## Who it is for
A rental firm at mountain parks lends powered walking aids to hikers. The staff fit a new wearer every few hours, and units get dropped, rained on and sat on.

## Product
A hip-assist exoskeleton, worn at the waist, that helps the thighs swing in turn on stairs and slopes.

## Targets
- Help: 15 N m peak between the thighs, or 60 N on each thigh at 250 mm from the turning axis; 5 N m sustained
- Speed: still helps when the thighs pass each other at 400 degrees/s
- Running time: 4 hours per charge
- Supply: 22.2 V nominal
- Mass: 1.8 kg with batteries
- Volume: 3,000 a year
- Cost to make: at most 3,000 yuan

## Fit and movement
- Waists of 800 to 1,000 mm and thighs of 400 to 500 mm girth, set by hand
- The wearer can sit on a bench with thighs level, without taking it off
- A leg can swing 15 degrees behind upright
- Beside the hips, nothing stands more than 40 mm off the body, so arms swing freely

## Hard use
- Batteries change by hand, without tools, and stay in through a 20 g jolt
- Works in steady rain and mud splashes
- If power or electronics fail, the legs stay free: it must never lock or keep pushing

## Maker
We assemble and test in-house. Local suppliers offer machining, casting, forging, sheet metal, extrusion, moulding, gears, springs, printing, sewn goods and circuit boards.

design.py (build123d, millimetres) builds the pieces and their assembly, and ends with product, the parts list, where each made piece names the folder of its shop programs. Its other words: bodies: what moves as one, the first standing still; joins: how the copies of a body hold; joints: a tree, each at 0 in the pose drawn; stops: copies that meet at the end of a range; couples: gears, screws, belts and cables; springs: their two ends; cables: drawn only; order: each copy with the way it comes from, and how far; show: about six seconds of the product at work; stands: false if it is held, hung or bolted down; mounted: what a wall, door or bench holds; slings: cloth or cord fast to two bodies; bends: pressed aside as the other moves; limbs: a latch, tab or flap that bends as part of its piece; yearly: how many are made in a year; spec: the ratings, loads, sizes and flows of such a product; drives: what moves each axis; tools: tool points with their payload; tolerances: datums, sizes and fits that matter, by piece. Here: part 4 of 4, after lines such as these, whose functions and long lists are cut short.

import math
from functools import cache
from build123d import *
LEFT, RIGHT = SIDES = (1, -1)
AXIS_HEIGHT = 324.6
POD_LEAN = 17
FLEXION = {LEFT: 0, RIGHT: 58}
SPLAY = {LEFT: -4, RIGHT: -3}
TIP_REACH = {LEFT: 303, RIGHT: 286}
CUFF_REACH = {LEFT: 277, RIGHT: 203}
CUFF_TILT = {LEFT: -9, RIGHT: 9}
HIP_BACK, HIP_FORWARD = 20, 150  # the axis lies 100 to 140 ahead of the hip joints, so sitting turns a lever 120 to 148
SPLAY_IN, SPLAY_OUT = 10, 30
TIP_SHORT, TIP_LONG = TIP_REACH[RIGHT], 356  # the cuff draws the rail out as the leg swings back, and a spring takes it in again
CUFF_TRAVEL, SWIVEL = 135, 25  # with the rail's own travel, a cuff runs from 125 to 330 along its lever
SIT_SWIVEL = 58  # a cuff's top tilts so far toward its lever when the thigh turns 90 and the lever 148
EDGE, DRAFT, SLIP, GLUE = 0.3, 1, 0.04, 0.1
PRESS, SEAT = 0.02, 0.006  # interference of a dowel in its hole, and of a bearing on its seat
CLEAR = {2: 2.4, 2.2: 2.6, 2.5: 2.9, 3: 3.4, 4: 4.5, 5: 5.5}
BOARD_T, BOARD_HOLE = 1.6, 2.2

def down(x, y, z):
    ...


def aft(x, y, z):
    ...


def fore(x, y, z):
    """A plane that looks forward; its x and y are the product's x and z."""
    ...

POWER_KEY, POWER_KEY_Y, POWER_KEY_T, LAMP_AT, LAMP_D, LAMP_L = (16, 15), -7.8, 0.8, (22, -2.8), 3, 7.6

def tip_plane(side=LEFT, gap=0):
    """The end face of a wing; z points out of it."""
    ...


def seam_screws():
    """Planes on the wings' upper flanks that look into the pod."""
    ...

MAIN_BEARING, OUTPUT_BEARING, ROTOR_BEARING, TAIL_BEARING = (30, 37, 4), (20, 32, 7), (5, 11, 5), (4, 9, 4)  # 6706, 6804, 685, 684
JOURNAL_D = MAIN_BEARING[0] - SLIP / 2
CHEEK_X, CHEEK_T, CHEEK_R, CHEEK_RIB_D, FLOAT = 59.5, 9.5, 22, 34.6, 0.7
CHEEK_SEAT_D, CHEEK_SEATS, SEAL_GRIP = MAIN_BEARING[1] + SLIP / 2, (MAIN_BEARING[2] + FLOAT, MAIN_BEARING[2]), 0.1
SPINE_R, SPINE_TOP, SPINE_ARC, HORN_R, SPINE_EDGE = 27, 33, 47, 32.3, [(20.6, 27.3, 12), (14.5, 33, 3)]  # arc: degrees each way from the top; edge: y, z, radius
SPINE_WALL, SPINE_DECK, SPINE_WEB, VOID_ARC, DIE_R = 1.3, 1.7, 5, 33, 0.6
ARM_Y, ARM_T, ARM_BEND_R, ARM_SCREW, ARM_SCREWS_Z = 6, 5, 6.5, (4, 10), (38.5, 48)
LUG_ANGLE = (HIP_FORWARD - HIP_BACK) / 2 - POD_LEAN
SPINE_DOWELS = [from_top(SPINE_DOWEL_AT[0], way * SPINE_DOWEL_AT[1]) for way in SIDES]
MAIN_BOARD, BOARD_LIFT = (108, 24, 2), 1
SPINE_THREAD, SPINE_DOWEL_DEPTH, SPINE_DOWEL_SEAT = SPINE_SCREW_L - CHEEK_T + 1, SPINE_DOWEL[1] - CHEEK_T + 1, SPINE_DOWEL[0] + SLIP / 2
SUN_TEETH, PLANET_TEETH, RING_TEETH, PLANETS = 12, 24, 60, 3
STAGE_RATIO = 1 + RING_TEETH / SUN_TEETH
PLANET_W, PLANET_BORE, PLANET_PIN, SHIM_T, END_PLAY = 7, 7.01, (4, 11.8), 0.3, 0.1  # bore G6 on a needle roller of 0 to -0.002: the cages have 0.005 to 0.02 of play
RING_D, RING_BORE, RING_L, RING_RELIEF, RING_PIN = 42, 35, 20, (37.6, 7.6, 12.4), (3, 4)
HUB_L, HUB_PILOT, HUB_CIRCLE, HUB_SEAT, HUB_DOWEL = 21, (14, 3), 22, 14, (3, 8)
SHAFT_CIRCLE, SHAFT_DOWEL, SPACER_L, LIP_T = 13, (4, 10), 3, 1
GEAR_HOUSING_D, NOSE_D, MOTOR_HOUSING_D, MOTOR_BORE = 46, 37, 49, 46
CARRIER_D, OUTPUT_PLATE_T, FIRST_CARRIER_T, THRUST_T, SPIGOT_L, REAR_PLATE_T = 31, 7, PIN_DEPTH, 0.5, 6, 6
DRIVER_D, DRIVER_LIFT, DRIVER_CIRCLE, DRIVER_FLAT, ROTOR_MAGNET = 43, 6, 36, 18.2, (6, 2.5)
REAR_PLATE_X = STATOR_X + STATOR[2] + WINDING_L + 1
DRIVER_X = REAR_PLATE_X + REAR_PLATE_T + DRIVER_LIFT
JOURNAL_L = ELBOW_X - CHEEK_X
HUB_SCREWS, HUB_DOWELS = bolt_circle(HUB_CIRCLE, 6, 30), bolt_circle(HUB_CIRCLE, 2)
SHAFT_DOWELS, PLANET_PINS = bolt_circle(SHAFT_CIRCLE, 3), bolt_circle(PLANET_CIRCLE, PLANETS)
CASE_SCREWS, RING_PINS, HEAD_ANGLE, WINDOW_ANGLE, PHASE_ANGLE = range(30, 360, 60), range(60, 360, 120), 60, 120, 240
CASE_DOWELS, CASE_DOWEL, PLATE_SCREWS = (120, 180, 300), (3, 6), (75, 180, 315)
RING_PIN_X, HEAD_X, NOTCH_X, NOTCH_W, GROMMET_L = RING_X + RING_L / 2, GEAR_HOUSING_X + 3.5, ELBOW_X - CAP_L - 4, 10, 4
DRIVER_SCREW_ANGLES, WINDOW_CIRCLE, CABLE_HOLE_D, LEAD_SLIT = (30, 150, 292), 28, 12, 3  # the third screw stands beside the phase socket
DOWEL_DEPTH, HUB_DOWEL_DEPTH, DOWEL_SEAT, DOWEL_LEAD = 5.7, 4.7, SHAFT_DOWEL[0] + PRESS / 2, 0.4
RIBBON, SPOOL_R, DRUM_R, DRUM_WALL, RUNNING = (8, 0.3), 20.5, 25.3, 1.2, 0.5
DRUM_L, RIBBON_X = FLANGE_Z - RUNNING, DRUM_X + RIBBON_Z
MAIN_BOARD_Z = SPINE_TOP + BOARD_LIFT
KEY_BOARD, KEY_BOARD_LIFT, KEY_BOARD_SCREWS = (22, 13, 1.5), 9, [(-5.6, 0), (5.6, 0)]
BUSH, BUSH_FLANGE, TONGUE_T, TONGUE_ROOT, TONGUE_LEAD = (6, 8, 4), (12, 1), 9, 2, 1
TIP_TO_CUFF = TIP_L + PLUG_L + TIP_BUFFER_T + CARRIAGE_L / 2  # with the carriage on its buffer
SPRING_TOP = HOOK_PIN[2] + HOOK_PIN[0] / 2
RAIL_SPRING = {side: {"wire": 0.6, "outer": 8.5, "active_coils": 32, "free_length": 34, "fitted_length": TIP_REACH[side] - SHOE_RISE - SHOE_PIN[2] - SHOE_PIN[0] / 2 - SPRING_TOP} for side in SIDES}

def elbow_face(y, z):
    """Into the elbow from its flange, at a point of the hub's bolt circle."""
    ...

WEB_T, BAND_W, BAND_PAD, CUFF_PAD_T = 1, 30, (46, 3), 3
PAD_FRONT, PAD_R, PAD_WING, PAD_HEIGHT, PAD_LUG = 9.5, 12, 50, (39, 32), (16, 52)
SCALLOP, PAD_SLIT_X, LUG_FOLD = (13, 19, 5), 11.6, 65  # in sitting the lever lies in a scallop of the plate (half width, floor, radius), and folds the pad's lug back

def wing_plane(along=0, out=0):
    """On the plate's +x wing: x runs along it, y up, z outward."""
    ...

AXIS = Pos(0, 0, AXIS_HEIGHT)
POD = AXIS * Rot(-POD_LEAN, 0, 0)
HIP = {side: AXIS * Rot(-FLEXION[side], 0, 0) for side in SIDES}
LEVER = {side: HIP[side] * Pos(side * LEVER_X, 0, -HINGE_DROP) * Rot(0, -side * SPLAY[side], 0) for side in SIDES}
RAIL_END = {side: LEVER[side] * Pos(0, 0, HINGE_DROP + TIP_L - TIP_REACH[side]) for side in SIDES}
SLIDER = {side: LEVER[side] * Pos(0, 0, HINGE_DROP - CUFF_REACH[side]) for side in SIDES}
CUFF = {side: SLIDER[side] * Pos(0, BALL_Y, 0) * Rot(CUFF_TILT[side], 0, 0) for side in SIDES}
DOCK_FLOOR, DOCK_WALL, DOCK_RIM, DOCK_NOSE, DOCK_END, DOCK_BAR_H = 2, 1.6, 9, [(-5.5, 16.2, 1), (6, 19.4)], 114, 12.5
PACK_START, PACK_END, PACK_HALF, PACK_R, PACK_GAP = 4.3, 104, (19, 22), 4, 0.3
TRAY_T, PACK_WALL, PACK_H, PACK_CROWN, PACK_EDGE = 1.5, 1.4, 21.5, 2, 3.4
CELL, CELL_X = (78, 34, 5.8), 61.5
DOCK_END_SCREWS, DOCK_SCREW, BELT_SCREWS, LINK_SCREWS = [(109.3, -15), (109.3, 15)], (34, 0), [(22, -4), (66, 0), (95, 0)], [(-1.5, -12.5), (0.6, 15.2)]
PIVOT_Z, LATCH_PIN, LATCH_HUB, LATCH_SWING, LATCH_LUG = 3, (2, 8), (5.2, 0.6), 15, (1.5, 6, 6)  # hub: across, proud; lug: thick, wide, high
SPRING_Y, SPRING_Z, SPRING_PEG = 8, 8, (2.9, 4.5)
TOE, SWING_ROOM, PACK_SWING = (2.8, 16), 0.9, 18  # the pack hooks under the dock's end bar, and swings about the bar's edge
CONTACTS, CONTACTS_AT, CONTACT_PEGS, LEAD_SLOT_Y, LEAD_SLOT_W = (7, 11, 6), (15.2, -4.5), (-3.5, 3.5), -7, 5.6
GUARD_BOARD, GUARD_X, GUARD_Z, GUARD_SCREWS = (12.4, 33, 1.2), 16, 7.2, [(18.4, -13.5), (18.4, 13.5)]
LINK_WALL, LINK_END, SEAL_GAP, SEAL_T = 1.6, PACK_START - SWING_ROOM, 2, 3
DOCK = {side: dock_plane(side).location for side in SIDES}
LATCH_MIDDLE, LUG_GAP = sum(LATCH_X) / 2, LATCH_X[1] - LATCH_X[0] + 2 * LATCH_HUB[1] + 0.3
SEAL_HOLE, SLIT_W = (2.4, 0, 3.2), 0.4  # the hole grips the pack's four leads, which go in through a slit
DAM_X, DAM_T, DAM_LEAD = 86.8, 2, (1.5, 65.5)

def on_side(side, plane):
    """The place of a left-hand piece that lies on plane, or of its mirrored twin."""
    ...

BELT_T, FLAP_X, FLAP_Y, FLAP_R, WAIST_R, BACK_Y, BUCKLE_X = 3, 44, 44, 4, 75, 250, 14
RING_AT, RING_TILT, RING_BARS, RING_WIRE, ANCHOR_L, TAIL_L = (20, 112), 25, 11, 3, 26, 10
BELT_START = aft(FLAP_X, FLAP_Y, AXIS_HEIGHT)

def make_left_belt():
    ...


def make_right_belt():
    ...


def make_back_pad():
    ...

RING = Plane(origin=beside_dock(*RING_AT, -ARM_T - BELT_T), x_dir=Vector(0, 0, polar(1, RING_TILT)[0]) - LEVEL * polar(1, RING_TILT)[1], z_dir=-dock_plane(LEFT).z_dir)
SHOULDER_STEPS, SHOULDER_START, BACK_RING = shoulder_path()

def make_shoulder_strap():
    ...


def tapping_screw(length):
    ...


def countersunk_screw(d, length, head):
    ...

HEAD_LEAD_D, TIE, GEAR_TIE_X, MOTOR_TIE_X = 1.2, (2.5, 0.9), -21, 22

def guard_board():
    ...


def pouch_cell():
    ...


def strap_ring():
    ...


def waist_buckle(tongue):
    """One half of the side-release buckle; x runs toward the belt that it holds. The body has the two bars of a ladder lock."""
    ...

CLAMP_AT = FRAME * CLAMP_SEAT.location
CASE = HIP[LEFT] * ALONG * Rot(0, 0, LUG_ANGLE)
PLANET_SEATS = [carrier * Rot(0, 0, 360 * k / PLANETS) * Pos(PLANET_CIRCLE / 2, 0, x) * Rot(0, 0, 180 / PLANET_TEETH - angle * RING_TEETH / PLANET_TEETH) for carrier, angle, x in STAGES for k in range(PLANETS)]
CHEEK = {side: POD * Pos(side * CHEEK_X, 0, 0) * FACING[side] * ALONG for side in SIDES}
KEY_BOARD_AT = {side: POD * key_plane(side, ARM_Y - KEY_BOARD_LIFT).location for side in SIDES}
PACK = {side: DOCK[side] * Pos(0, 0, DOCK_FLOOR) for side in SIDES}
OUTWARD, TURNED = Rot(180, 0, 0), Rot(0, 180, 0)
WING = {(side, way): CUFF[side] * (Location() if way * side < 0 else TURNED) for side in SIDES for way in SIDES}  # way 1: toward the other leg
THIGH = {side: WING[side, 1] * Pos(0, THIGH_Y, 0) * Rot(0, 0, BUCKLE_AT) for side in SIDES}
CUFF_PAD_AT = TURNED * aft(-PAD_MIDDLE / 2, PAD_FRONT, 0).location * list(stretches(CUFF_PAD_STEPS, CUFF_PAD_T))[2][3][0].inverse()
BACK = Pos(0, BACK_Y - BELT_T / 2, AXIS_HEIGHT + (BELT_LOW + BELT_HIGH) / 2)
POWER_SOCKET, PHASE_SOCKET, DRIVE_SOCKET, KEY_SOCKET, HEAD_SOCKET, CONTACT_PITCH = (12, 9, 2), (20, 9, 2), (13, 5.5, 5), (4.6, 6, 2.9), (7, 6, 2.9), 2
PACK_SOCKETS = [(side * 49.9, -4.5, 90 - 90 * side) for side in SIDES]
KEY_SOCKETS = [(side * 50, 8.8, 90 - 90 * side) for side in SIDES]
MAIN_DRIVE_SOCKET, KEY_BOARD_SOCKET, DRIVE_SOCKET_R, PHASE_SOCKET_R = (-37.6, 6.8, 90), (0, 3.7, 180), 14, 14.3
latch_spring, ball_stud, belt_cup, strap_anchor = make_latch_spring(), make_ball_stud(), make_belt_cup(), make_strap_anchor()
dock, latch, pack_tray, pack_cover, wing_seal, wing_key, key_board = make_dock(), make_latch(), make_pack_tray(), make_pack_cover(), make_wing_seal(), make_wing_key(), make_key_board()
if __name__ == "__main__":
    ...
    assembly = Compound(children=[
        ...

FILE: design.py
        *[PACK[side] * pack_tray for side in SIDES],  # Pack tray
        *[PACK[side] * pack_cover for side in SIDES],  # Pack cover
        *[PACK[side] * Pos(CELL_X, 0, TRAY_T + k * CELL[2]) * pouch_cell() for side in SIDES for k in range(3)],  # Cell
        *[PACK[side] * Pos(0, 0, GUARD_Z) * guard_board() for side in SIDES],  # Guard board
        *[PACK[side] * Pos(x, y, GUARD_Z + GUARD_BOARD[2]) * tapping_screw(6.5) for side in SIDES for x, y in GUARD_SCREWS],  # Guard screw
        on_side(LEFT, BELT_START) * make_left_belt(),  # Left belt-1
        on_side(RIGHT, BELT_START) * make_right_belt(),  # Right belt-1
        *[DOCK[side] * down(x, side * y, -ARM_T).location * belt_cup for side in SIDES for x, y in BELT_SCREWS],  # Belt cup
        *[DOCK[side] * down(x, side * y, -ARM_T - BELT_T + 0.04).location * countersunk_screw(3, 6, 6.72) for side in SIDES for x, y in BELT_SCREWS],  # Belt screw
        BACK * aft(0, 0, 0).location * waist_buckle(True),  # Waist buckle tongue-1
        BACK * TURNED * aft(0, 0, 0).location * waist_buckle(False),  # Waist buckle body-1
        BACK * fore(0, 0, 0).location * make_back_pad(),  # Back pad-1
        *[place.location * Pos(-RING_BARS / 2 - ANCHOR_L, 0, 0) * strap_anchor for place in (RING, BACK_RING)],  # Strap anchor
        *[place.location * Pos(0, 0, WEB_T + RING_WIRE / 2) * strap_ring() for place in (RING, BACK_RING)],  # Strap ring
        SHOULDER_START * make_shoulder_strap(),  # Shoulder strap-1
    ])


# ---------------------------------------------------------------- The product
def made(name, material, finish, **more):
    return name, {"folder": name.lower().replace(" ", "_"), "material": material, "finish": finish, **more}


def bought(name, what, **more):
    return name, {"bought": what, **more}


def male(d, pitch, start, end):
    return [{"male": True, "d": d, "pitch": pitch, "from": [0, 0, start], "to": [0, 0, end]}]


def some(name, first, last=None):
    return [f"{name}-{k}" for k in range(first, (last or first) + 1)]


def own(side, *names):
    """The copies on one side; a name may come with its number of copies a side."""
    return [copy for name, count in (n if isinstance(n, tuple) else (n, 1) for n in names) for copy in some(name, 1 + count * (side < 0), count * (1 + (side < 0)))]


def at(frame, *point):
    return [round(v, 3) for v in (frame * Pos(*point)).position]


def way(frame, *direction):
    return [round(v, 5) for v in (frame * Pos(*direction)).position - frame.position]


def put(copies, frame, direction, travel, **more):
    return {"put": [copies] if isinstance(copies, str) else copies, "from": way(frame, *direction), "travel": travel, **more}


def first(*copies):
    return {"put": list(copies)}


def laid(copy, how):
    return {"put": [copy], "in_place": how}


def group(name, *steps):
    return {"group": name, "steps": list(steps)}


X, Y, Z, NX, NY, NZ = (1, 0, 0), (0, 1, 0), (0, 0, 1), (-1, 0, 0), (0, -1, 0), (0, 0, -1)
NAME = {LEFT: "left", RIGHT: "right"}
ALUMINIUM, STRONG_ALUMINIUM, EXTRUSION = "aluminium 6061-T6", "aluminium 7075-T6", "aluminium 6061-T6"
GEAR_STEEL, TOUGH_STEEL, ACETAL, NYLON = "case-hardening steel 16MnCr5", "alloy steel 42CrMo4", "acetal (POM)", "PA6-GF30"
BLACK, BLUE, GLOSS, GOLD, GREY, PALE = "#1b1c1e plastic", "#34309c plastic", "#0b0c10 paint", "#c9a045 anodised", "#68696c fabric", "#9a9da3 fabric"
# The winding has 0.05 V s and 0.7 ohm: at rated torque it makes the drive's 500 degrees a second (3,000 rpm) on 18.5 V.
MOTOR = "frameless brushless motor 45 x 20, 24 V, 0.2 N m rated at 4 A, 0.55 N m at 11 A, 4,240 rpm without load at 22.2 V, with thermistor"
ENCODER = "absolute magnetic ring encoder 32 x 38, 3.3 V"
CUFF_BUCKLE, WAIST_BUCKLE = "quick-release buckle with ladder lock for 30 mm webbing", "side-release buckle with ladder lock, 55 mm"
MAIN_BALLS = "ball bearing 6706-2RS 30 x 37 x 4"

PIECES = dict([
    made("Front shell", "PC-ABS", BLACK), made("Rear shell", "PC-ABS", BLACK), made("Face cover", "PC-ABS", BLUE), made("Belly pad", "foam", "#55575b foam"),
    made("Power key", "TPU", "#c4c6ca plastic"), made("Wing key", "TPU", "#3a3b3e plastic"), made("Wing seal", "foam", "#66686c foam"), made("Wing dam", "foam", "#19191b foam"),
    made("Cheek", STRONG_ALUMINIUM, "aluminium"), made("Spine", EXTRUSION, "aluminium"), made("Buffer", "TPU", "black rubber"),
    made("Left arm", "aluminium 5052-H32", GLOSS), made("Right arm", "aluminium 5052-H32", GLOSS),
    made("Main board", "FR4", "green"), made("Driver board", "FR4", "green"), made("Key board", "FR4", "green"),
    made("Gear housing", ALUMINIUM, "aluminium"), made("Motor housing", ALUMINIUM, "aluminium"), made("Rear plate", ALUMINIUM, "aluminium"),
    made("End cap", STRONG_ALUMINIUM, "aluminium"), made("Output hub", STRONG_ALUMINIUM, "aluminium"), made("Output carrier", STRONG_ALUMINIUM, "aluminium"),
    made("Inner spacer", ALUMINIUM, "aluminium"), made("Outer spacer", ALUMINIUM, "aluminium"), made("Magnet holder", "brass C360", "brass"), made("Thrust plate", "spring steel", "steel"),
    made("Stage washer", "spring steel", "steel"), made("Spool", "PC-ABS", BLACK), made("Drum", "PC-ABS", BLACK),
    made("Ring gear", TOUGH_STEEL, "steel"), made("First carrier", TOUGH_STEEL, "steel"), made("Sun", GEAR_STEEL, "steel"), made("Planet", GEAR_STEEL, "steel"), made("Rotor shaft", GEAR_STEEL, "steel"),
    made("Elbow", STRONG_ALUMINIUM, GLOSS), made("Knuckle", STRONG_ALUMINIUM, GLOSS), made("Tube", EXTRUSION, GLOSS), made("Rail", EXTRUSION, "#26272b anodised"),
    made("Collar", ALUMINIUM, GOLD), made("Tip", ALUMINIUM, GOLD), made("Shoe", ACETAL, BLACK), made("Carriage", ACETAL, BLACK), made("Carriage core", STRONG_ALUMINIUM, "aluminium"),
    made("Liner", "PA6", BLACK), made("Tip buffer", "rubber NBR", "black rubber"), *[made(f"{name.title()} rail spring", "stainless steel 304", "stainless steel") for name in NAME.values()],
    made("Hinge pin", "stainless steel 420", "stainless steel"), made("Ball stud", "stainless steel 420", "stainless steel"), made("Belt cup", ALUMINIUM, "aluminium"),
    made("Cuff plate", NYLON, BLACK), made("Socket cap", ACETAL, BLACK), made("Cuff pad", "fabric", "#85878c fabric"), made("Band pad", "foam", "#19191b foam"),
    made("Short band", "fabric", GREY), made("Long band", "fabric", GREY), made("Tab", "leather", "#c8875a leather"), made("Pull tab", "fabric", "#f0481c fabric"),
    made("Left hanger", "fabric", GREY, flexible=True), made("Right hanger", "fabric", GREY, flexible=True), made("Shoulder strap", "fabric", GREY), made("Strap anchor", "fabric", GREY),
    made("Left belt", "fabric", PALE), made("Right belt", "fabric", PALE), made("Back pad", "fabric", GREY),
    made("Dock", NYLON, BLACK), made("Left link", NYLON, BLACK), made("Right link", NYLON, BLACK), made("Latch", ACETAL, "#0c0c0d plastic"), made("Latch spring", "stainless steel 304", "stainless steel"),
    made("Pack tray", "PC-ABS V0", BLACK), made("Pack cover", "PC-ABS V0", BLUE),
    made("Ribbon clamp", NYLON, BLACK), made("Ribbon pad", "rubber NBR", "black rubber"), made("Rail buffer", "TPU", "black rubber"),

    bought("Stator", MOTOR, finish="copper", grams=112), bought("Rotor", MOTOR, finish="steel", grams=44),
    bought("Read head", ENCODER, finish="black plastic", grams=1), bought("Magnet ring", ENCODER, finish="blackened steel", grams=3),
    bought("Main bearing inner", MAIN_BALLS, finish="steel", grams=3), bought("Main bearing outer", MAIN_BALLS, finish="steel", grams=4),
    bought("Output bearing inner", "BEARING 6804", grams=7), bought("Output bearing outer", "BEARING 6804", grams=11), bought("Rotor bearing inner", "BEARING 685"), bought("Rotor bearing outer", "BEARING 685"),
    bought("Tail bearing inner", "BEARING 684"), bought("Tail bearing outer", "BEARING 684"),
    bought("Needle cage", "needle roller bearing K4x7x7", finish="steel", grams=0.5), bought("Planet shim", "shim washer DIN 988 4 x 8 x 0.3", finish="steel", material="spring steel"),
    bought("Hub seal", "rotary shaft seal G 30 x 37 x 4", finish="black rubber", material="rubber NBR", grams=2),
    bought("Circlip", "spiral retaining ring DNH-32, without lugs, for a 33.7 x 1.3 groove", finish="blackened steel", material="spring steel", flexible=True),
    bought("Hinge bush", "flanged plain bearing bush 6 x 8 x 4, steel-backed, PTFE-lined", finish="steel", grams=0.9), bought("Rotor magnet", "MAGNET 6x2.5"),  # magnetised across its diameter
    bought("Seam cord", "silicone sponge cord 1.5", finish="black rubber", material="silicone", flexible=True),
    bought("Planet pin", "needle roller DIN 5402-3 NRB 4 x 11.8 G2", finish="steel", material="bearing steel 100Cr6"),
    bought("Stop pin", "hardened and ground dowel pin ISO 8734, 4 m6 x 12", finish="steel", material="bearing steel 100Cr6"),
    *[bought(name, "cable tie 2.5 x 200", finish="black plastic", material="PA6", flexible=True) for name in ("Gear tie", "Motor tie")],
    bought("Link screw", "countersunk thread-forming screw 2.2 x 8", finish="stainless steel", material="stainless steel 304", threads=male(2.2, -1, -1, -8)),
    bought("Seam screw", "countersunk thread-forming sealing screw 2.5 x 8", finish="stainless steel", material="stainless steel 304", threads=male(2.5, -1.1, -1.3, -8)),
    bought("Knuckle pin", "round-head grooved pin ISO 8746, 3 x 16", finish="stainless steel", material="stainless steel 304"),
    bought("Hinge screw", "ISO7380 M4x6", finish="stainless steel"), bought("Dock end screw", "ISO7380 M3x16", finish="stainless steel"),
    # Machine screws carry a patch of thread locker.
    *[bought(name, what) for what, names in {
        "ISO7380 M3x5": ["Shell screw"], "ISO7380 M3x6": ["Case screw"], "ISO7380 M3x16": ["Spine screw"], "ISO7380 M4x10": ["Arm screw"],
        "ISO4762 M3x20": ["Hub screw"], "ISO4762 M5x30": ["Centre screw"], "ISO10642 M2.5x6": ["Dock screw"], "ISO10642 M3x6": ["Belt screw"],
        "ISO7045 M2x4": ["Read head screw"], "ISO7045 M2x5": ["Main board screw"], "ISO7045 M2x8": ["Clamp screw"], "ISO7045 M2x12": ["Driver screw"], "ISO7045 M2x14": ["Key board screw"],
        "TAPPING 2.2x6.5": ["Socket screw", "Guard screw"], "TAPPING 2.2x13": ["Wing screw"], "TAPPING 2.2x16": ["Foot screw"],
        "ISO2338 2x8": ["Carriage pin", "Latch pin"], "ISO2338 2x12": ["Rail pin"], "ISO2338 2x16": ["Hook pin", "Shoe pin"], "ISO2338 3x4": ["Ring pin"], "ISO2338 3x6": ["Case dowel"],
        "ISO2338 3x8": ["Hub dowel"], "ISO2338 3x14": ["Spine dowel"], "ISO2338 4x10": ["Shaft dowel"],
    }.items() for name in names],
    *[bought(f"{name} spacer", f"nylon spacer 2.2 x 4 x {length}", finish="white plastic", material="PA6") for name, length in (("Main", BOARD_LIFT), ("Key", KEY_BOARD_LIFT))],
    bought("Driver spacer", f"aluminium spacer 2.2 x 4 x {DRIVER_LIFT}", finish="aluminium", material=ALUMINIUM),  # leads the board's heat into the case
    *[bought(f"{name} socket", f"keyed wire-to-board connector with plug, {what}", finish="white plastic", grams=0.6) for name, what in (
        ("Pack", "Molex Pico-Lock 2.0 205338-0004, 4 x 6.5 A"), ("Phase", "Molex Pico-Lock 2.0 205338-0008, 8 x 6.5 A"), ("Drive", "low-profile strip 2 x 6 at 2 mm pitch, 3 A a pin"), ("Key", "2-way 1 A"), ("Head", "6-way 1 A"))],
    bought("Phase bush", f"slit nylon cable bush {CABLE_HOLE_D} x {REAR_PLATE_T}", finish="black plastic", material="PA6"),
    bought("Phase switch", "N-channel power transistor 60 V, 2 milliohm, 5 x 6 x 1", finish="black plastic", grams=0.1),
    bought("Cable bush", "slit edge grommet for a 10 mm notch", finish="black rubber", material="rubber NBR"),
    bought("Light pipe", f"light pipe {LAMP_D} x {LAMP_L}", finish="clear", material="PC"),
    bought("Cell", "lithium-polymer pouch cell 583478, 3.7 V 2.1 Ah 8 A", finish="aluminium", grams=32),
    bought("Guard board", "3S lithium protection module 10 A with fuse, balancer, thermistor and contact pads", finish="green", grams=3),
    bought("Dock contacts", "spring-pin battery connector, 4 pins, 10 A, at its working height: 1.8 of 2.5 mm stroke", finish="black plastic", grams=1.5),
    bought("Cuff buckle", CUFF_BUCKLE, finish="black plastic", material=ACETAL, grams=7), bought("Cuff buckle key", CUFF_BUCKLE, finish="#f0481c plastic", material=ACETAL, grams=1),
    bought("Waist buckle tongue", WAIST_BUCKLE, finish="black plastic", material=ACETAL, grams=11), bought("Waist buckle body", WAIST_BUCKLE, finish="black plastic", material=ACETAL, grams=12),
    bought("Adjuster", "low-profile tri-glide strap adjuster 15 mm", finish="black plastic", material=ACETAL), bought("Strap ring", "ladder lock for 25 mm webbing", finish="black plastic", material=ACETAL),
])


def every(name, count):
    return some(name, 1, count)


BODIES = {
    "frame": [],
    "drive case": ["Gear housing-1", "Motor housing-1", "Ring gear-1", *every("Ring pin", 3), "Thrust plate-1", *every("Case screw", 15), *every("Case dowel", 6), "Spool-1", "Stator-1", "Rear plate-1", "Rotor bearing outer-1", "Tail bearing outer-1",
                   "Driver board-1", *every("Driver spacer", 3), *every("Driver screw", 3), "Drive socket-2", "Head socket-1", "Phase socket-1", *every("Phase switch", 4), "Read head-1", "Read head screw-1",
                   *every("Output bearing outer", 2), "Outer spacer-1", "Circlip-1", "End cap-1", *every("Cable bush", 2), "Phase bush-1", "Gear tie-1", "Motor tie-1"],
    "output": ["Output carrier-1", "Output hub-1", "Magnet ring-1", "Centre screw-1", *every("Shaft dowel", 3), *every("Output bearing inner", 2), "Inner spacer-1", *every("Planet pin", 3), *every("Planet shim", 3)],
    "first carrier": ["First carrier-1", "Sun-1", "Stage washer-1", *some("Planet pin", 4, 6), *some("Planet shim", 4, 6)],
    "rotor": ["Rotor shaft-1", "Rotor-1", "Magnet holder-1", "Rotor magnet-1", "Rotor bearing inner-1", "Tail bearing inner-1"],
    **{f"planet {k}": [f"Planet-{k}", f"Needle cage-{k}"] for k in range(1, 7)},
}
ROOT = {LEFT: "drive case", RIGHT: "output"}
JOINS = [["Face cover-1", "Front shell-1", "glue"], ["Belly pad-1", "Rear shell-1", "glue"], ["Light pipe-1", "Front shell-1", "glue"], ["Power key-1", "Front shell-1", "glue"],
         *[[socket, "Main board-1", "solder"] for socket in (*every("Pack socket", 2), *every("Key socket", 2), "Drive socket-1")],
         *[[socket, "Driver board-1", "solder"] for socket in ("Drive socket-2", "Head socket-1", "Phase socket-1", *every("Phase switch", 4))],
         *[[bush, "Motor housing-1", "glue"] for bush in every("Cable bush", 2)], ["Phase bush-1", "Rear plate-1", "glue"],
         ["Gear tie-1", "Gear housing-1", "tie"], ["Motor tie-1", "Motor housing-1", "tie"], ["Spool-1", "Gear housing-1", "glue"], ["Ribbon pad-1", "Ribbon clamp-1", "glue"],
         *[[pin, piece, "press"] for start, piece in ((1, "Motor housing-1"), (4, "End cap-1")) for pin in some("Case dowel", start, start + 2)],
         ["Stator-1", "Motor housing-1", "glue"], ["Rotor bearing outer-1", "Motor housing-1", "press"], ["Main bearing outer-2", "Cheek-2", "glue"],
         *[[piece, "Rotor shaft-1", how] for piece, how in (("Rotor bearing inner-1", "press"), ("Rotor-1", "glue"), ("Tail bearing inner-1", "press"), ("Magnet holder-1", "glue"))], ["Rotor magnet-1", "Magnet holder-1", "glue"],
         ["Ring gear-1", "Gear housing-1", "glue"], *[[pin, "Gear housing-1", "press"] for pin in every("Ring pin", 3)], *[[ring, "Gear housing-1", "press"] for ring in every("Output bearing outer", 2)],
         *[[piece, "Output carrier-1", "press"] for piece in (*every("Planet pin", 3), *every("Output bearing inner", 2))], *[[pin, "Output hub-1", "press"] for pin in every("Shaft dowel", 3)],
         *[[pin, "First carrier-1", "press"] for pin in some("Planet pin", 4, 6)], ["Sun-1", "First carrier-1", "glue"], ["Magnet ring-1", "Output hub-1", "glue"],
         ["Waist buckle tongue-1", "Left belt-1", "sew"], ["Back pad-1", "Left belt-1", "sew"], ["Strap anchor-1", "Left belt-1", "sew"], ["Strap anchor-2", "Back pad-1", "sew"],
         *[[f"Strap ring-{k}", f"Strap anchor-{k}", "sew"] for k in (1, 2)], ["Shoulder strap-1", "Strap ring-1", "sew"],
         ["Waist buckle body-1", "Right belt-1", "sew"], ["Strap ring-2", "Shoulder strap-1", "tie"]]  # these two are threaded through ladder locks: the strap's own pull clamps it, and a hand sets its length
DRIVE_AXIS = {"type": "hinge", "at": [0, 0, AXIS_HEIGHT], "axis": [-1, 0, 0]}
STRIDE_MOST, STRIDE_NOW = HIP_BACK + HIP_FORWARD, FLEXION[RIGHT] - FLEXION[LEFT]
# The drive floats: its case carries the left lever and its output the right one, so both legs get equal and opposite torque, and swing together freely to sit.
# "right hip" is the angle between the levers. The right lever's own stops are the buffers on the right cheek, 20 back and 150 forward like the left one's
# The wearer's legs are the "load" that places the left hip, the splay hinges, the rails, the cuff slides and the swivels.
JOINTS = [{"name": "left hip", "on": "frame", "moves": "drive case", **DRIVE_AXIS, "range": [-HIP_BACK, HIP_FORWARD], "after": {"right hip": -STRIDE_NOW, "left cuff slide": 70}, "holds_by": "load"},
          {"name": "right hip", "on": "drive case", "moves": "output", **DRIVE_AXIS, "range": [-STRIDE_MOST - STRIDE_NOW, STRIDE_MOST - STRIDE_NOW]},
          {"name": "first carrier", "on": "drive case", "moves": "first carrier", **DRIVE_AXIS},
          {"name": "rotor", "on": "drive case", "moves": "rotor", **DRIVE_AXIS},
          *[{"name": f"planet {k}", "on": "output" if k <= PLANETS else "first carrier", "moves": f"planet {k}", **DRIVE_AXIS, "at": at(seat, 0, 0, PLANET_W / 2)} for k, seat in enumerate(PLANET_SEATS, 1)]]
STOPS = [{"joint": "left hip", "at": HIP_FORWARD, "between": ["End cap-1", "Buffer-2"]}, {"joint": "left hip", "at": -HIP_BACK, "between": ["End cap-1", "Buffer-1"]}]
PLANET_RATIO = -RING_TEETH / PLANET_TEETH
COUPLES = [couple for k, carrier, joint, sun in ((1, "right hip", "first carrier", "Sun-1"), (4, "first carrier", "rotor", "Rotor shaft-1")) for couple in (
    {"follows": f"planet {k}", "drive": carrier, "ratio": PLANET_RATIO, "between": [f"Planet-{k}", "Ring gear-1"]},
    {"follows": joint, "drive": f"planet {k}", "ratio": STAGE_RATIO / PLANET_RATIO, "between": [sun, f"Planet-{k}"]},
    *[{"follows": f"planet {other}", "drive": joint, "ratio": PLANET_RATIO / STAGE_RATIO, "between": [f"Planet-{other}", sun]} for other in (k + 1, k + 2)])]
SPRINGS, SLINGS, BENDS, LIMBS = [], [], [], []
LUG_ROOT = SCALLOP[1] + 1.5
LUG_CORNERS = [at(CUFF_PAD_AT.inverse(), end * (PAD_LUG[0] / 2 + 0.5), y, z) for end in SIDES for y in (PAD_FRONT, PAD_FRONT + CUFF_PAD_T) for z in (LUG_ROOT, PAD_LUG[1] + 1)]
LUG_BOX = [[end(values) for values in zip(*LUG_CORNERS)] for end in (min, max)]


def pack_edge(side):
    return {"at": at(DOCK[side], PACK_END + PACK_GAP, 0, DOCK_BAR_H), "axis": way(DOCK[side], *Y)}


for side, name in NAME.items():
    one, hanger = lambda piece: own(side, piece)[0], f"{name.title()} hanger-1"
    BODIES[ROOT[side]] += own(side, "Main bearing inner", "Elbow", ("Hub screw", 6), ("Hub dowel", 2), ("Hinge bush", 2))
    BODIES |= {f"{name} tube": own(side, "Knuckle", "Hinge pin", ("Hinge screw", 2), "Knuckle pin", "Hook pin", "Rail buffer", "Tube", "Liner", "Collar") + [f"{name.title()} rail spring-1"],
               f"{name} rail": own(side, "Rail", "Tip", "Tip buffer", "Shoe", "Shoe pin", ("Rail pin", 2)),
               f"{name} carriage": own(side, "Carriage", "Carriage core", "Ball stud", "Carriage pin"),
               f"{name} cuff": own(side, "Cuff plate", "Socket cap", ("Socket screw", 2), "Cuff pad", "Short band", "Long band", "Band pad", ("Tab", 2), "Cuff buckle", "Cuff buckle key", "Pull tab", "Adjuster") + [hanger],
               f"{name} latch": own(side, "Latch"),
               f"{name} pack": own(side, "Pack tray", "Pack cover", ("Cell", 3), "Guard board", ("Guard screw", 2))}
    cells, tabs, pins = own(side, ("Cell", 3)), own(side, ("Tab", 2)), own(side, ("Rail pin", 2))
    JOINS += [*[[one(a), one(b), how] for a, b, how in (
                  ("Hub seal", "Cheek", "press"), ("Wing key", "Key board", "glue"), ("Dock contacts", "Dock", "glue"),
                  ("Hinge pin", "Knuckle", "press"), ("Knuckle", "Tube", "glue"), ("Knuckle pin", "Knuckle", "press"), ("Hook pin", "Knuckle", "press"), ("Liner", "Tube", "glue"), ("Collar", "Tube", "glue"),
                  ("Shoe pin", "Shoe", "press"), ("Tip buffer", "Tip", "glue"), ("Rail buffer", "Knuckle", "glue"), ("Latch pin", "Dock", "press"), ("Guard board", "Pack tray", "glue"),
                  ("Cuff pad", "Cuff plate", "glue"), ("Short band", "Cuff plate", "glue"), ("Long band", "Cuff plate", "glue"),  # on hook-and-loop tape, to come off for washing
                  ("Band pad", "Long band", "glue"),  # at its outer end only, so that the band slides over it as it is set
                  ("Cuff buckle", "Long band", "tie"),  # a ladder lock, set by hand
                  ("Cuff buckle", "Short band", "sew"), ("Pack cover", "Pack tray", "glue"), ("Carriage pin", "Ball stud", "press"))],
              [one("Main bearing inner"), "End cap-1" if side == LEFT else "Output hub-1", "glue"], [one("Wing seal"), "Front shell-1", "glue"], [f"Key socket-{3 + (side < 0)}", one("Key board"), "solder"],
              *[[pin, one("Cheek"), "press"] for pin in own(side, ("Stop pin", 2))], *[[*pair, "glue"] for pair in zip(own(side, ("Buffer", 2)), own(side, ("Stop pin", 2)))],
              *[[piece, one("Elbow"), "press"] for piece in own(side, ("Hub dowel", 2), ("Hinge bush", 2))], *[[pin, one("Rail"), "press"] for pin in pins],
              *[[pin, one("Cheek"), "press"] for pin in own(side, ("Spine dowel", 2))], [one("Wing dam"), f"{name.title()} arm-1", "glue"],
              *[[hanger, one(piece), "sew"] for piece in ("Cuff pad", "Pull tab", "Adjuster")],
              [tabs[0], one("Short band"), "sew"], [tabs[1], one("Long band"), "sew"], *[[*pair, "glue"] for pair in zip(cells, [one("Pack tray"), *cells])]]
    lever, reach = LEVER[side], TIP_REACH[side] - TIP_TO_CUFF - CUFF_REACH[side]
    JOINTS += [{"name": f"{name} splay", "type": "hinge", "on": ROOT[side], "moves": f"{name} tube", "at": at(lever), "axis": way(lever, 0, -side, 0), "range": [-SPLAY_IN - SPLAY[side], SPLAY_OUT - SPLAY[side]], "holds_by": "load"},
               {"name": f"{name} length", "type": "slide", "on": f"{name} tube", "moves": f"{name} rail", "at": at(RAIL_END[side]), "axis": way(lever, *NZ), "range": [TIP_SHORT - TIP_REACH[side], TIP_LONG - TIP_REACH[side]], "holds_by": "load"},
               {"name": f"{name} cuff slide", "type": "slide", "on": f"{name} rail", "moves": f"{name} carriage", "at": at(SLIDER[side]), "axis": way(lever, *Z), "range": [-reach, CUFF_TRAVEL - reach], "holds_by": "load"},
               {"name": f"{name} swivel", "type": "ball", "on": f"{name} carriage", "moves": f"{name} cuff", "at": at(CUFF[side]), "axis": way(lever, *Y),
                "range": {"tilt": [-SWIVEL, SWIVEL], "lean": [CUFF_TILT[side] - SIT_SWIVEL, CUFF_TILT[side] + SWIVEL], "turn": [-SWIVEL, SWIVEL]}, "after": {f"{name} pad lug": LUG_FOLD}, "holds_by": "load"},
               {"name": f"{name} latch", "type": "hinge", "on": "frame", "moves": f"{name} latch", "at": at(PACK[side], LATCH_MIDDLE, 0, PIVOT_Z), "axis": way(DOCK[side], *NX), "range": [0, LATCH_SWING]},
               # A pack swings up about the dock's end bar until its toe is free, and then lifts out.
               {"name": f"{name} pack", "type": "turn-slide", "on": "frame", "moves": f"{name} pack", "at": pack_edge(side)["at"], "about": pack_edge(side)["axis"], "axis": way(DOCK[side], *Z),
                "range": {"turn": [0, PACK_SWING], "slide": [0, 30]}, "after": {f"{name} latch": LATCH_SWING, f"{name} pack.turn": PACK_SWING}, "comes_out": True}]
    STOPS += [*[{"joint": f"{name} splay", "at": end - SPLAY[side], "between": [one("Knuckle"), one("Elbow")]} for end in (-SPLAY_IN, SPLAY_OUT)],
              *[{"joint": f"{name} length", "at": end - TIP_REACH[side], "between": [one(a), one(b)]} for end, a, b in ((TIP_SHORT, "Shoe", "Rail buffer"), (TIP_LONG, "Shoe", "Liner"))],
              *[{"joint": f"{name} cuff slide", "at": end - reach, "between": [one("Carriage"), one(piece)]} for end, piece in ((0, "Tip buffer"), (CUFF_TRAVEL, "Shoe"))],
              *[{"joint": f"{name} latch", "at": end, "between": [one("Latch"), one("Dock")]} for end in (0, LATCH_SWING)]]
    SPRINGS += [{"copy": one("Latch spring"), "from": ["frame", at(PACK[side], LATCH_MIDDLE, SPRING_Y, 0)], "to": [f"{name} latch", at(PACK[side], LATCH_MIDDLE, SPRING_Y, SPRING_Z)]},
                {"copy": f"{name.title()} rail spring-1", "from": [f"{name} tube", at(lever, 0, 0, -SPRING_TOP)], "to": [f"{name} rail", at(lever, 0, 0, -SPRING_TOP - RAIL_SPRING[side]["fitted_length"])]}]
    # The pad's lug is a flap between two slits; it carries the hanger, and the lever folds it back in sitting.
    LIMBS += [{"name": f"{name} pad lug", "of": one("Cuff pad"), "box": LUG_BOX, "at": at(CUFF[side], 0, PAD_FRONT + CUFF_PAD_T / 2, LUG_ROOT), "axis": way(CUFF[side], *NX), "range": [0, LUG_FOLD],
               "with": [hanger, *own(side, "Pull tab", "Adjuster")]}]
    SLINGS += [[hanger, f"{name} pad lug", "frame"]]
    BENDS += [[hanger, one(piece)] for piece in ("Elbow", "Knuckle", "Knuckle pin", "Hook pin", "Tube", "Liner", "Rail", "Shoe", "Shoe pin", "Rail buffer", "Pack tray", "Pack cover")] + [[hanger, screw] for screw in own(side, ("Hinge screw", 2), ("Hub screw", 6))]


def via(body, frame, point, direction):
    return [body, at(frame, *point), way(frame, *Vector(direction).normalized())]


def lead(d, colour, *points):
    return {"d": d, "finish": f"{colour} rubber", "through": list(points)}


def on_case(radius, angle, x, outward=0, round_=0, along=0, beside=0):
    return via("drive case", CASE * Rot(0, 0, angle), (radius, beside, x), (outward, round_, along))


def on_spiral(share):
    """A point of the clock spring, from the drum's slit to the spool; angles run from the pod's top toward its back. Its outer half stays with the frame."""
    outer, inner, sweep = DRUM_R - RIBBON[1], SPOOL_R + RIBBON[1], SPIRAL_END - SPIRAL_START
    return via("frame" if share < 0.5 else "drive case", POD * Rot(-SPIRAL_START - sweep * share, 0, 0), (RIBBON_X, 0, outer - (outer - inner) * share**2), (0, 1, -2 * (outer - inner) * share / outer / math.radians(sweep)))


# Supply: two 3S lithium-polymer packs in series, 22.2 V 2.1 Ah, each with its own fuse and protection. They come off to be charged, by the same pads, in a desk cradle that is a product of its own.
# Main board: 10 A fuse, FET switch, 3.3 V 0.3 A from its buck converter. It reads each pack's voltage, and a diode across each pack keeps it running and warning if that pack cuts out.
# Motor (11 A peak, 8 A at most from the packs) and winding thermistor: driver board, by two leads to a phase and two for the thermistor. Rotor angle: sensor on the driver board, over the magnet. Angle between the levers: read head, by its lead.
# Driver board: 22.2 V, serial line and enable from the main board, by the ribbon. All six gates are off unless its controller drives them, so a reset lets the motor coast; it coasts too if braking lifts the bus over 28 V.
# Two phases each run through a pair of phase switches, back to back. Enable holds them closed, and the gate driver drops it when a bridge transistor shorts.
# Stop: the power key works a latch that needs no firmware. A press drops enable, then cuts the motor's supply and the 3.3 V until the next press; the watchdog does the same.
# Inertial sensor, radio, buzzer and lamp: on the main board. Level keys: key boards, by the key leads. There is no brake.
# The ribbon, 8 x 0.3 with two 10 A and three signal conductors, makes 4.1 turns in its drum at full extension and 4.6 at full flexion, and has 35 degrees to spare each way.
BOARD_TOP, SOCKET_X, DRIVER_TOP = MAIN_BOARD_Z + BOARD_T, NOTCH_X + GROMMET_L / 2, DRIVER_X + BOARD_T
SPIRAL_START, SPIRAL_END = SPINE_ARC + 15, 4 * 360 + 180 - LUG_ANGLE - POD_LEAN - 20
HORN, RIBBON_LIFT, ON_EAR = POD * Rot(-SPINE_ARC, 0, 0), DRIVE_SOCKET[2] - 1.5, DRUM_WALL + RIBBON[1] / 2
KEY_LEAD_WAYS = {LEFT: [(70, 55, 1, 0)], RIGHT: [(68, 55, 1, 0), (71.3, 51, 0.1, -1), (75, 47.6, 1, 0.2)]}  # over the left key board's spacer, under the right one's
POWER_LEAD_D, THIN_LEAD_D = 1.3, 0.8
PHASE_LEADS = [(THIN_LEAD_D, "white"), *[(POWER_LEAD_D, colour) for colour in ("red", "yellow", "blue") for _ in range(2)], (THIN_LEAD_D, "white")]


def phase_lead(k, d, colour):
    """It comes through the rear plate and lies a third of a turn round it, in a bundle four wide and two deep: slack enough to hold the plug outside while the board goes in."""
    off, layer, pin = (1.5 - k // 2) * 1.4, (k % 2 - 0.5) * 1.4, (k - 3.5) * CONTACT_PITCH
    lying = REAR_PLATE_X + REAR_PLATE_T + 1.8 + layer
    return lead(d, colour, on_case(14 + off, WINDOW_ANGLE, REAR_PLATE_X - 1, along=1, beside=-layer), on_case(13 + off, WINDOW_ANGLE, REAR_PLATE_X + 4.5, along=1, round_=0.3, beside=-layer),
                *[on_case(12 + off, angle, lying, round_=1) for angle in (150, 180)], on_case(15, PHASE_ANGLE, lying, 1, beside=pin), on_case(20.8, PHASE_ANGLE, DRIVER_X, along=1, beside=pin),
                on_case(PHASE_SOCKET_R + PHASE_SOCKET[1] / 2, PHASE_ANGLE, DRIVER_TOP + PHASE_SOCKET[2] / 2, -1, beside=pin))

CABLES = [lead(RIBBON[1], "white", via("frame", POD, (RIBBON_X + 1.4, MAIN_DRIVE_SOCKET[1] + DRIVE_SOCKET[1] / 2, BOARD_TOP + RIBBON_LIFT), Y), via("frame", POD, (RIBBON_X + 0.8, 15.5, SPINE_TOP + 0.5), (0, 0.9, -1)),
               *[via("frame", HORN, (RIBBON_X, y, z), direction) for y, z, direction in ((-6, HORN_R + 1.7, Y), (0.4, HORN_R + 0.5, (0, 1, -0.3)), (ON_EAR, HORN_R - 0.8, NZ), (ON_EAR, DRUM_R + 1, NZ))],
               *[on_spiral(k / 20) for k in range(21)],
               *[on_case(d / 2 + RIBBON[1] / 2 + lift, 0, x, along=1) for d, lift, x in ((2 * SPOOL_R, 0.2, RIBBON_X + 3), (2 * SPOOL_R, 0.2, -33), (GEAR_HOUSING_D, 0.3, -27.5), (GEAR_HOUSING_D, 0, GEAR_TIE_X), (GEAR_HOUSING_D, 0, -6),
                                                                                         (MOTOR_HOUSING_D, 0.2, 1), (MOTOR_HOUSING_D, 0, MOTOR_TIE_X), (MOTOR_HOUSING_D, 1, NOTCH_X))],
               *[on_case(r, 0, SOCKET_X, -1) for r in (24.2, 21)], on_case(DRIVE_SOCKET_R + DRIVE_SOCKET[1] / 2, 0, DRIVER_TOP + RIBBON_LIFT, -1)),
          lead(HEAD_LEAD_D, "grey", *[on_case((d + HEAD_LEAD_D) / 2, HEAD_ANGLE, x, along=1) for d, x in (
                   (NOSE_D + 0.2, HEAD_X + 2.4), (NOSE_D + 0.2, -38.5), (RING_BORE + 6.4, -34), (GEAR_HOUSING_D + 0.4, -27.5), (GEAR_HOUSING_D, GEAR_TIE_X), (GEAR_HOUSING_D, -8), (MOTOR_HOUSING_D + 0.2, 1),
                   (MOTOR_HOUSING_D, MOTOR_TIE_X), (MOTOR_HOUSING_D + 1.4, NOTCH_X - 1))],
               *[on_case(r, HEAD_ANGLE, SOCKET_X, -1) for r in (23.6, 17.5)]),
          *[phase_lead(k, *wire) for k, wire in enumerate(PHASE_LEADS)]]
for side, name in NAME.items():
    seal = POD * tip_plane(side).location
    for k, colour in enumerate(("red", "red", "black", "black")):  # flat under the pack, and two by two through the wing
        flat, off, up = (k - 1.5) * POWER_LEAD_D, (k // 2 - 0.5) * POWER_LEAD_D, (k % 2 - 0.5) * POWER_LEAD_D
        CABLES += [lead(POWER_LEAD_D, colour, *[via("frame", PACK[side], (x, LEAD_SLOT_Y + flat, -1), NX) for x in (CONTACTS_AT[0] - CONTACTS[0] / 2, PACK_START)],
                        via("frame", PACK[side], (-3, LEAD_SLOT_Y + off, 3 + up), (-1, 0.3, 0.7)), via("frame", seal, (SEAL_HOLE[0] + off, side * up, SEAL_T / 2), NZ),
                        via("frame", POD, (side * (DAM_X + DAM_T / 2), DAM_LEAD[0] + off, DAM_LEAD[1] + up), (-side, 0, -0.1)), via("frame", POD, (side * 76, -0.8 + off, 63 + up), (-side, -0.3, -0.3)),
                        via("frame", POD, (side * (64 - up), -8.5 + off, 52), (-side * 0.4, -0.3, -1)), via("frame", POD, (side * 58.3, -8.5 + side * flat, 42), (-side * 0.3, 0.5, -1)),
                        via("frame", POD, (side * (PACK_SOCKETS[0][0] + POWER_SOCKET[1] / 2), PACK_SOCKETS[0][1] + side * (k - 1.5) * CONTACT_PITCH, BOARD_TOP + POWER_SOCKET[2] / 2), (-side, 0, 0)))]
    CABLES += [lead(THIN_LEAD_D, colour, via("frame", POD, (side * (KEY_SOCKETS[0][0] + KEY_SOCKET[1] / 2), KEY_SOCKETS[0][1] + off, BOARD_TOP + KEY_SOCKET[2] / 2), (side, 0, 0)), via("frame", POD, (side * 57, 3 + off, 42), (side * 0.2, -1, 0.6)),
                    via("frame", POD, (side * 58.6, -6 + off, 47.5), (side * 0.4, -0.3, 1)), via("frame", POD, (side * 63.5, -2.6 + off, 54), (side, 0.3, 0.4)),
                    *[via("frame", POD, (side * x, -1.5 + off, z), (side * along, 0, up)) for x, z, along, up in KEY_LEAD_WAYS[side]],
                    via("frame", KEY_BOARD_AT[side], (-KEY_SOCKET[1] / 2, KEY_BOARD_SOCKET[1], -1.5 - off), X)) for colour, off in (("white", 0.5), ("black", -0.5))]
    CABLES += [{"d": 0.3, "finish": "nickel", "through": [via(f"{name} pack", PACK[side], (CELL_X - CELL[0] / 2, pole * (4 + 2.5 * k), TRAY_T + (k + 0.5) * CELL[2]), NX),
                                                         via(f"{name} pack", PACK[side], (21.6, pole * (4 + 2.5 * k), GUARD_Z + GUARD_BOARD[2] * (k > 0)), (0, 0, 1 if k == 0 else -1))]} for k in range(3) for pole in SIDES]


def radially(copies, angles, travel=12):
    return [put(copy, CASE * Rot(0, 0, angle), X, travel) for copy, angle in zip(copies, angles)]


def bearing(name, k):
    return [f"{name} bearing outer-{k}", f"{name} bearing inner-{k}"]


def end_steps(side, hub):
    """The bearing is bonded on its hub; the cheek slips over it, and is caught there by the elbow."""
    cheek, name = CHEEK[side], NAME[side]
    return [first(hub), put(own(side, "Main bearing outer", "Main bearing inner"), cheek, Z, 20),
            group(f"{name} cheek", first(*own(side, "Cheek")), put(own(side, "Hub seal"), cheek, Z, 15), put(own(side, ("Stop pin", 2)), cheek, NZ, 15), put(own(side, ("Buffer", 2)), cheek, NZ, 15)),
            put(f"@{name} cheek", cheek, Z, 25),
            group(f"{name} elbow", first(*own(side, "Elbow")), put(own(side, ("Hub dowel", 2)), cheek, NZ, 15),
                  *[{"put": [bush], "path": [way(HIP[side], 0, inward * BUSH[2], 0), way(HIP[side], 0, 0, -20)]} for bush, inward in zip(own(side, ("Hinge bush", 2)), SIDES)]),
            put(f"@{name} elbow", cheek, Z, 20), put(own(side, ("Hub screw", 6)), cheek, NZ, 35)]


def planet_steps(start):
    return [put(some(piece, start, start + 2), CASE, Z, 45) for piece in ("Planet shim", "Needle cage", "Planet")]


def lever_steps(side):
    name, lever, cuff, pins, tabs = NAME[side], LEVER[side], CUFF[side], own(side, ("Rail pin", 2)), own(side, ("Tab", 2))
    fit = lambda piece, frame, direction, travel: put(own(side, piece), frame, direction, travel)
    return [group(f"{name} rail", first(*own(side, "Rail")), fit("Shoe", lever, Z, 15), put(pins[1], lever, X, 20), fit("Shoe pin", lever, X, 20), put(f"{name.title()} rail spring-1", lever, Z, 15)),
            group(f"{name} knuckle", first(*own(side, "Knuckle")), fit("Hook pin", lever, X, 20), fit("Rail buffer", lever, NZ, 10)), group(f"{name} tip", first(*own(side, "Tip")), fit("Tip buffer", lever, Z, 5)),
            group(f"{name} carriage", first(*own(side, "Carriage")), fit("Carriage core", lever, Z, 25)),
            group(f"{name} plate", first(*own(side, "Cuff plate")), put(own(side, "Ball stud"), cuff, Y, 35, turn={"at": at(cuff), "axis": way(lever, *X), "angle": CUFF_TILT[side]}),
                  put(f"@{name} carriage", lever, NY, 15), fit("Carriage pin", lever, X, 15), fit("Socket cap", cuff, Y, 20), fit(("Socket screw", 2), cuff, Y, 20)),
            # The spring is drawn up through the tube and hooked on the knuckle before that goes in.
            group(f"{name} lever", first(*own(side, "Tube")), put(f"@{name} rail", lever, NZ, 210), put(f"@{name} knuckle", lever, Z, 70), fit("Knuckle pin", lever, (-side, 0, 0), 25), fit("Liner", lever, NZ, 130), fit("Collar", lever, NZ, 70),
                  put(f"@{name} plate", lever, NZ, 140), put(f"@{name} tip", lever, NZ, 15), put(pins[0], lever, X, 20),
                  fit("Cuff pad", cuff, Y, 30), laid(own(side, "Short band")[0], "threaded"), put(own(side, "Cuff buckle", "Cuff buckle key"), THIGH[side], NY, 15), laid(own(side, "Long band")[0], "threaded"),
                  fit("Band pad", cuff, Z, 60), *[put(tab, WING[side, way] * wing_plane().location, Z, 8) for tab, way in zip(tabs, SIDES)]),
            put(f"@{name} lever", lever, NZ, 25), fit("Hinge pin", HIP[side], NY, 25), *[put(screw, HIP[side], direction, 10) for screw, direction in zip(own(side, ("Hinge screw", 2)), (NY, Y))]]


def dock_steps(side):
    """The pod's front is still open, so the dock's leads are plugged into the main board here."""
    name, dock = NAME[side], DOCK[side]
    fit = lambda piece, direction, travel: put(own(side, piece), dock, direction, travel)
    return [group(f"{name} dock", first(*own(side, "Dock")), fit("Dock contacts", Z, 15), fit("Latch spring", Z, 15), fit("Latch", Z, 15), fit("Latch pin", NX, 12), put(f"{name.title()} link-1", dock, Z, 30),
                  fit(("Link screw", 2), NZ, 12)),
            put(f"@{name} dock", dock, Z, 30), fit("Dock screw", Z, 20), fit(("Dock end screw", 2), Z, 25)]


def pack_steps(side):
    name, dock, cells = NAME[side], DOCK[side], own(side, ("Cell", 3))
    fit = lambda piece, direction, travel: put(own(side, piece), dock, direction, travel)
    return [group(f"{name} pack", first(*own(side, "Pack tray")), *[put(cell, dock, Z, 20) for cell in cells], fit("Guard board", Z, 20), fit(("Guard screw", 2), Z, 15), fit("Pack cover", Z, 30)),
            put(f"@{name} pack", dock, Z, 30, turn={**pack_edge(side), "angle": PACK_SWING})]  # its edge rocks the latch aside


def belt_steps(side):
    return [put(own(side, ("Belt cup", 3)), DOCK[side], NZ, 10), put(own(side, ("Belt screw", 3)), DOCK[side], NZ, 12)]


ORDER = [*end_steps(RIGHT, "Output hub-1"), put("Magnet ring-1", CASE, Z, 12), put(every("Shaft dowel", 3), CASE, Z, 12),
         group("output carrier", first("Output carrier-1"), put(every("Planet pin", 3), CASE, Z, 15)),
         # The carrier is pressed through its bearings on the bench; the whole gear head then slips onto the hub's dowels.
         group("gear head", first("Gear housing-1"), put(bearing("Output", 1), CASE, Z, 60), put("Outer spacer-1", CASE, Z, 55), put("Inner spacer-1", CASE, Z, 55), put(bearing("Output", 2), CASE, Z, 50),
               put("Circlip-1", CASE, Z, 45), put("@output carrier", CASE, Z, 60), put("Spool-1", CASE, NZ, 25), put("Drum-1", CASE, NZ, 25), *radially(["Read head-1", "Read head screw-1"], [HEAD_ANGLE] * 2)),
         put("@gear head", CASE, Z, 15), put("Centre screw-1", CASE, Z, 70),
         put("Ring gear-1", CASE, Z, 35), *radially(every("Ring pin", 3), RING_PINS), *planet_steps(1),
         group("first carrier", first("First carrier-1"), put(some("Planet pin", 4, 6), CASE, Z, 15), put("Sun-1", CASE, NZ, 15), put("Stage washer-1", CASE, NZ, 10)),  # its pins are pressed flush, against the anvil
         put("@first carrier", CASE, Z, 35), *planet_steps(4), put("Thrust plate-1", CASE, Z, 12),
         group("rear plate", first("Rear plate-1"), put("Phase bush-1", CASE, Z, 10)),  # round the stator's leads
         group("driver", first("Driver board-1"), put(["Drive socket-2", "Head socket-1", "Phase socket-1", *every("Phase switch", 4)], CASE, Z, 10)),
         group("motor", first("Motor housing-1"), *radially(every("Case dowel", 3), CASE_DOWELS), put(bearing("Rotor", 1), CASE, NZ, 10), put("Stator-1", CASE, Z, 60), put("Rotor shaft-1", CASE, NZ, 55), put("Rotor-1", CASE, Z, 60),
               put(bearing("Tail", 1), CASE, Z, 30), put("@rear plate", CASE, Z, 30), *radially(some("Case screw", 7, 9), PLATE_SCREWS), put("Magnet holder-1", CASE, Z, 25), put("Rotor magnet-1", CASE, Z, 25),
               put(every("Driver spacer", 3), CASE, Z, 25), put("@driver", CASE, Z, 20), put(every("Driver screw", 3), CASE, Z, 25)),
         put("@motor", CASE, Z, 20), *radially(every("Case screw", 6), CASE_SCREWS), put(every("Cable bush", 2), CASE, Z, 15),  # with their leads; all three plugs go in now
         group("left end", *end_steps(LEFT, "End cap-1"), *radially(some("Case dowel", 4, 6), CASE_DOWELS)), put("@left end", CASE, Z, 15), *radially(some("Case screw", 10, 15), CASE_SCREWS),
         laid("Gear tie-1", "tied"), laid("Motor tie-1", "tied"), put("Spine-1", POD, Z, 30), *[put(own(side, (piece, 2)), CHEEK[side], Z, 20) for piece in ("Spine dowel", "Spine screw") for side in SIDES],
         group("clamp", first("Ribbon clamp-1"), put("Ribbon pad-1", CLAMP_AT, NZ, 5)), put("@clamp", CLAMP_AT, Z, 15), put(every("Clamp screw", 2), CLAMP_AT, Z, 15),
         group("main board", first("Main board-1"), put([*every("Pack socket", 2), *every("Key socket", 2), "Drive socket-1"], POD, Z, 10)),
         put(every("Main spacer", 4), POD, Z, 10), put("@main board", POD, Z, 25), put(every("Main board screw", 4), POD, Z, 20),
         put(["Left arm-1", "Right arm-1"], POD, Y, 20), put(every("Arm screw", 4), POD, Y, 15), *[laid(dam, "opened") for dam in every("Wing dam", 2)],
         *[step for side, name in NAME.items() for step in (
             group(f"{name} key board", first(*own(side, "Key board")), put(f"Key socket-{3 + (side < 0)}", POD, Y, 8)), put(own(side, ("Key spacer", 2)), POD, NY, 20),
             put(f"@{name} key board", POD, NY, 20), put(own(side, ("Key board screw", 2)), POD, NY, 20), put(own(side, "Wing key"), POD, NY, 15))],
         group("rear", first("Rear shell-1"), put("Seam cord-1", POD, NY, 5)), put("@rear", POD, Y, 45), put(every("Shell screw", 2), POD, Y, 30), *dock_steps(LEFT), *dock_steps(RIGHT),
         group("front", first("Front shell-1"), put("Face cover-1", POD, NY, 15), put(["Light pipe-1", "Power key-1"], POD, Z, 12), *[put(own(side, "Wing seal"), POD * tip_plane(side).location, Z, 5) for side in SIDES]),
         put("@front", POD, NY, 50), put([*every("Foot screw", 2), *every("Wing screw", 2)], POD, Y, 30),
         *[put(screw, POD * plane.location, NZ, 12) for screw, plane in zip(every("Seam screw", 2), seam_screws())], put("Belly pad-1", POD, Y, 15), *pack_steps(LEFT), *pack_steps(RIGHT),
         put("Left belt-1", AXIS, Z, 160), *belt_steps(LEFT), put(["Waist buckle tongue-1", "Waist buckle body-1"], AXIS, Y, 20), laid("Right belt-1", "threaded"), *belt_steps(RIGHT),
         put("Back pad-1", AXIS, NY, 15), *[step for k, place in enumerate((RING, BACK_RING), 1) for step in (put(f"Strap ring-{k}", place.location, Z, 15), laid(f"Strap anchor-{k}", "threaded"))],
         laid("Shoulder strap-1", "threaded"), *lever_steps(LEFT), *lever_steps(RIGHT),
         *[step for side, name in NAME.items() for step in (put(own(side, "Adjuster"), CUFF[side], Y, 15), laid(f"{name.title()} hanger-1", "threaded"), put(own(side, "Pull tab"), CUFF[side], Z, 12))]]

AHEAD, BEHIND = (FLEXION[RIGHT], CUFF_REACH[RIGHT]), (-15, 303)  # a lever's angle and its cuff's reach


def stride(left, right):
    move = {"left hip": left[0] - FLEXION[LEFT], "right hip": right[0] - left[0] - STRIDE_NOW}
    for side, (_, reach) in zip(SIDES, (left, right)):
        out = max(reach + TIP_TO_CUFF, TIP_SHORT) - TIP_REACH[side]
        move |= {f"{NAME[side]} length": out, f"{NAME[side]} cuff slide": CUFF_REACH[side] + out - reach}
    return move


STEPS = [stride(BEHIND, AHEAD), stride(AHEAD, BEHIND)]

DOWEL_POSITION = 0.02  # a dowel is pressed into one piece and slips into the other; each pattern is reamed in one set-up and held to this zone


def dowelled(datums, holes, *more):
    """A piece's tolerances: its seat and register, and its dowel holes."""
    return {"general": "ISO 2768-mK", "datums": datums, "features": [*[{"at": list(hole), "size": "H7", "position": DOWEL_POSITION} for hole in holes], *more]}


FLANGE_DATUMS = [[0, HUB_CIRCLE / 2 + CLEAR[3], 0], [(HUB_PILOT[0] - SLIP) / 2, 0, -HUB_PILOT[1] / 2]]
FLANGE_DOWELS = [(*hole, HUB_DOWEL_DEPTH / 2) for hole in HUB_DOWELS]
JOURNAL_FIT = {"at": [JOURNAL_D / 2, 0, JOURNAL_L - MAIN_BEARING[2] / 2], "size": "h7", "ra": 0.8}
TOLERANCES = {"End cap": dowelled(FLANGE_DATUMS, FLANGE_DOWELS, JOURNAL_FIT),
              "Output hub": dowelled(FLANGE_DATUMS, [*FLANGE_DOWELS, *[(*hole, HUB_L - DOWEL_DEPTH / 2) for hole in SHAFT_DOWELS]], JOURNAL_FIT),
              "Output carrier": dowelled([[0, SHAFT_CIRCLE / 2, 0], [(OUTPUT_BEARING[0] + SEAT) / 2, 0, OUTPUT_BEARING[2] / 2]], [(*hole, DOWEL_DEPTH / 2) for hole in SHAFT_DOWELS]),
              "Elbow": dowelled([[0, HUB_CIRCLE / 2 + CLEAR[3], 0], [HUB_PILOT[1] / 2, 0, 0]], [elbow_face(*hole).offset(HUB_DOWEL_DEPTH / 2).origin for hole in HUB_DOWELS]),
              "Cheek": dowelled([[CHEEK_R, 0, 0], [0, 0, CHEEK_SEATS[0] / 2]], [(*hole, CHEEK_T / 2) for hole in SPINE_DOWELS]),
              "Spine": dowelled([[SPINE_DECK / 2 - SPINE_TOP, 0, -CHEEK_X]], [(*hole, end * (CHEEK_X - SPINE_DOWEL_DEPTH / 2)) for hole in SPINE_DOWELS for end in SIDES])}

product = {
    "name": "Hip-assist walking exoskeleton", "yearly": 3000, "pieces": PIECES, "bodies": BODIES, "joins": JOINS, "joints": JOINTS, "stops": STOPS, "couples": COUPLES, "springs": SPRINGS, "slings": SLINGS, "bends": BENDS, "limbs": LIMBS,
    "drives": [{"joint": "right hip", "by": ["Stator-1", "Rotor-1"], "rated": 5.7, "peak": 15, "speed": 500}],
    "cables": CABLES, "order": ORDER, "tolerances": TOLERANCES,
    "show": [{"move": move, "seconds": seconds} for move, seconds in ((STEPS[0], 0.5), (STEPS[1], 1.3), (STEPS[0], 1.3), (STEPS[1], 1.3), (dict.fromkeys(STEPS[0], 0), 1.2))],
    "stands": False, "mounted": ["Left belt-1", "Right belt-1"],  # worn: waist, shoulder and belly carry it
    "tools": [{"on": own(side, "Cuff plate")[0], "at": at(CUFF[side], 0, PAD_FRONT, 0), "payload_kg": 0} for side in SIDES],
    "spec": {"grams": 1800, "volts": 22.2, "run_hours": 4,
             "loads": [{"joint": "right hip", "newton_metres": 15}, *[{"on": own(side, "Cuff plate")[0], "newtons": 60, "way": way(LEVER[side], 0, side, 0), "at": at(CUFF[side])} for side in SIDES]]},
}
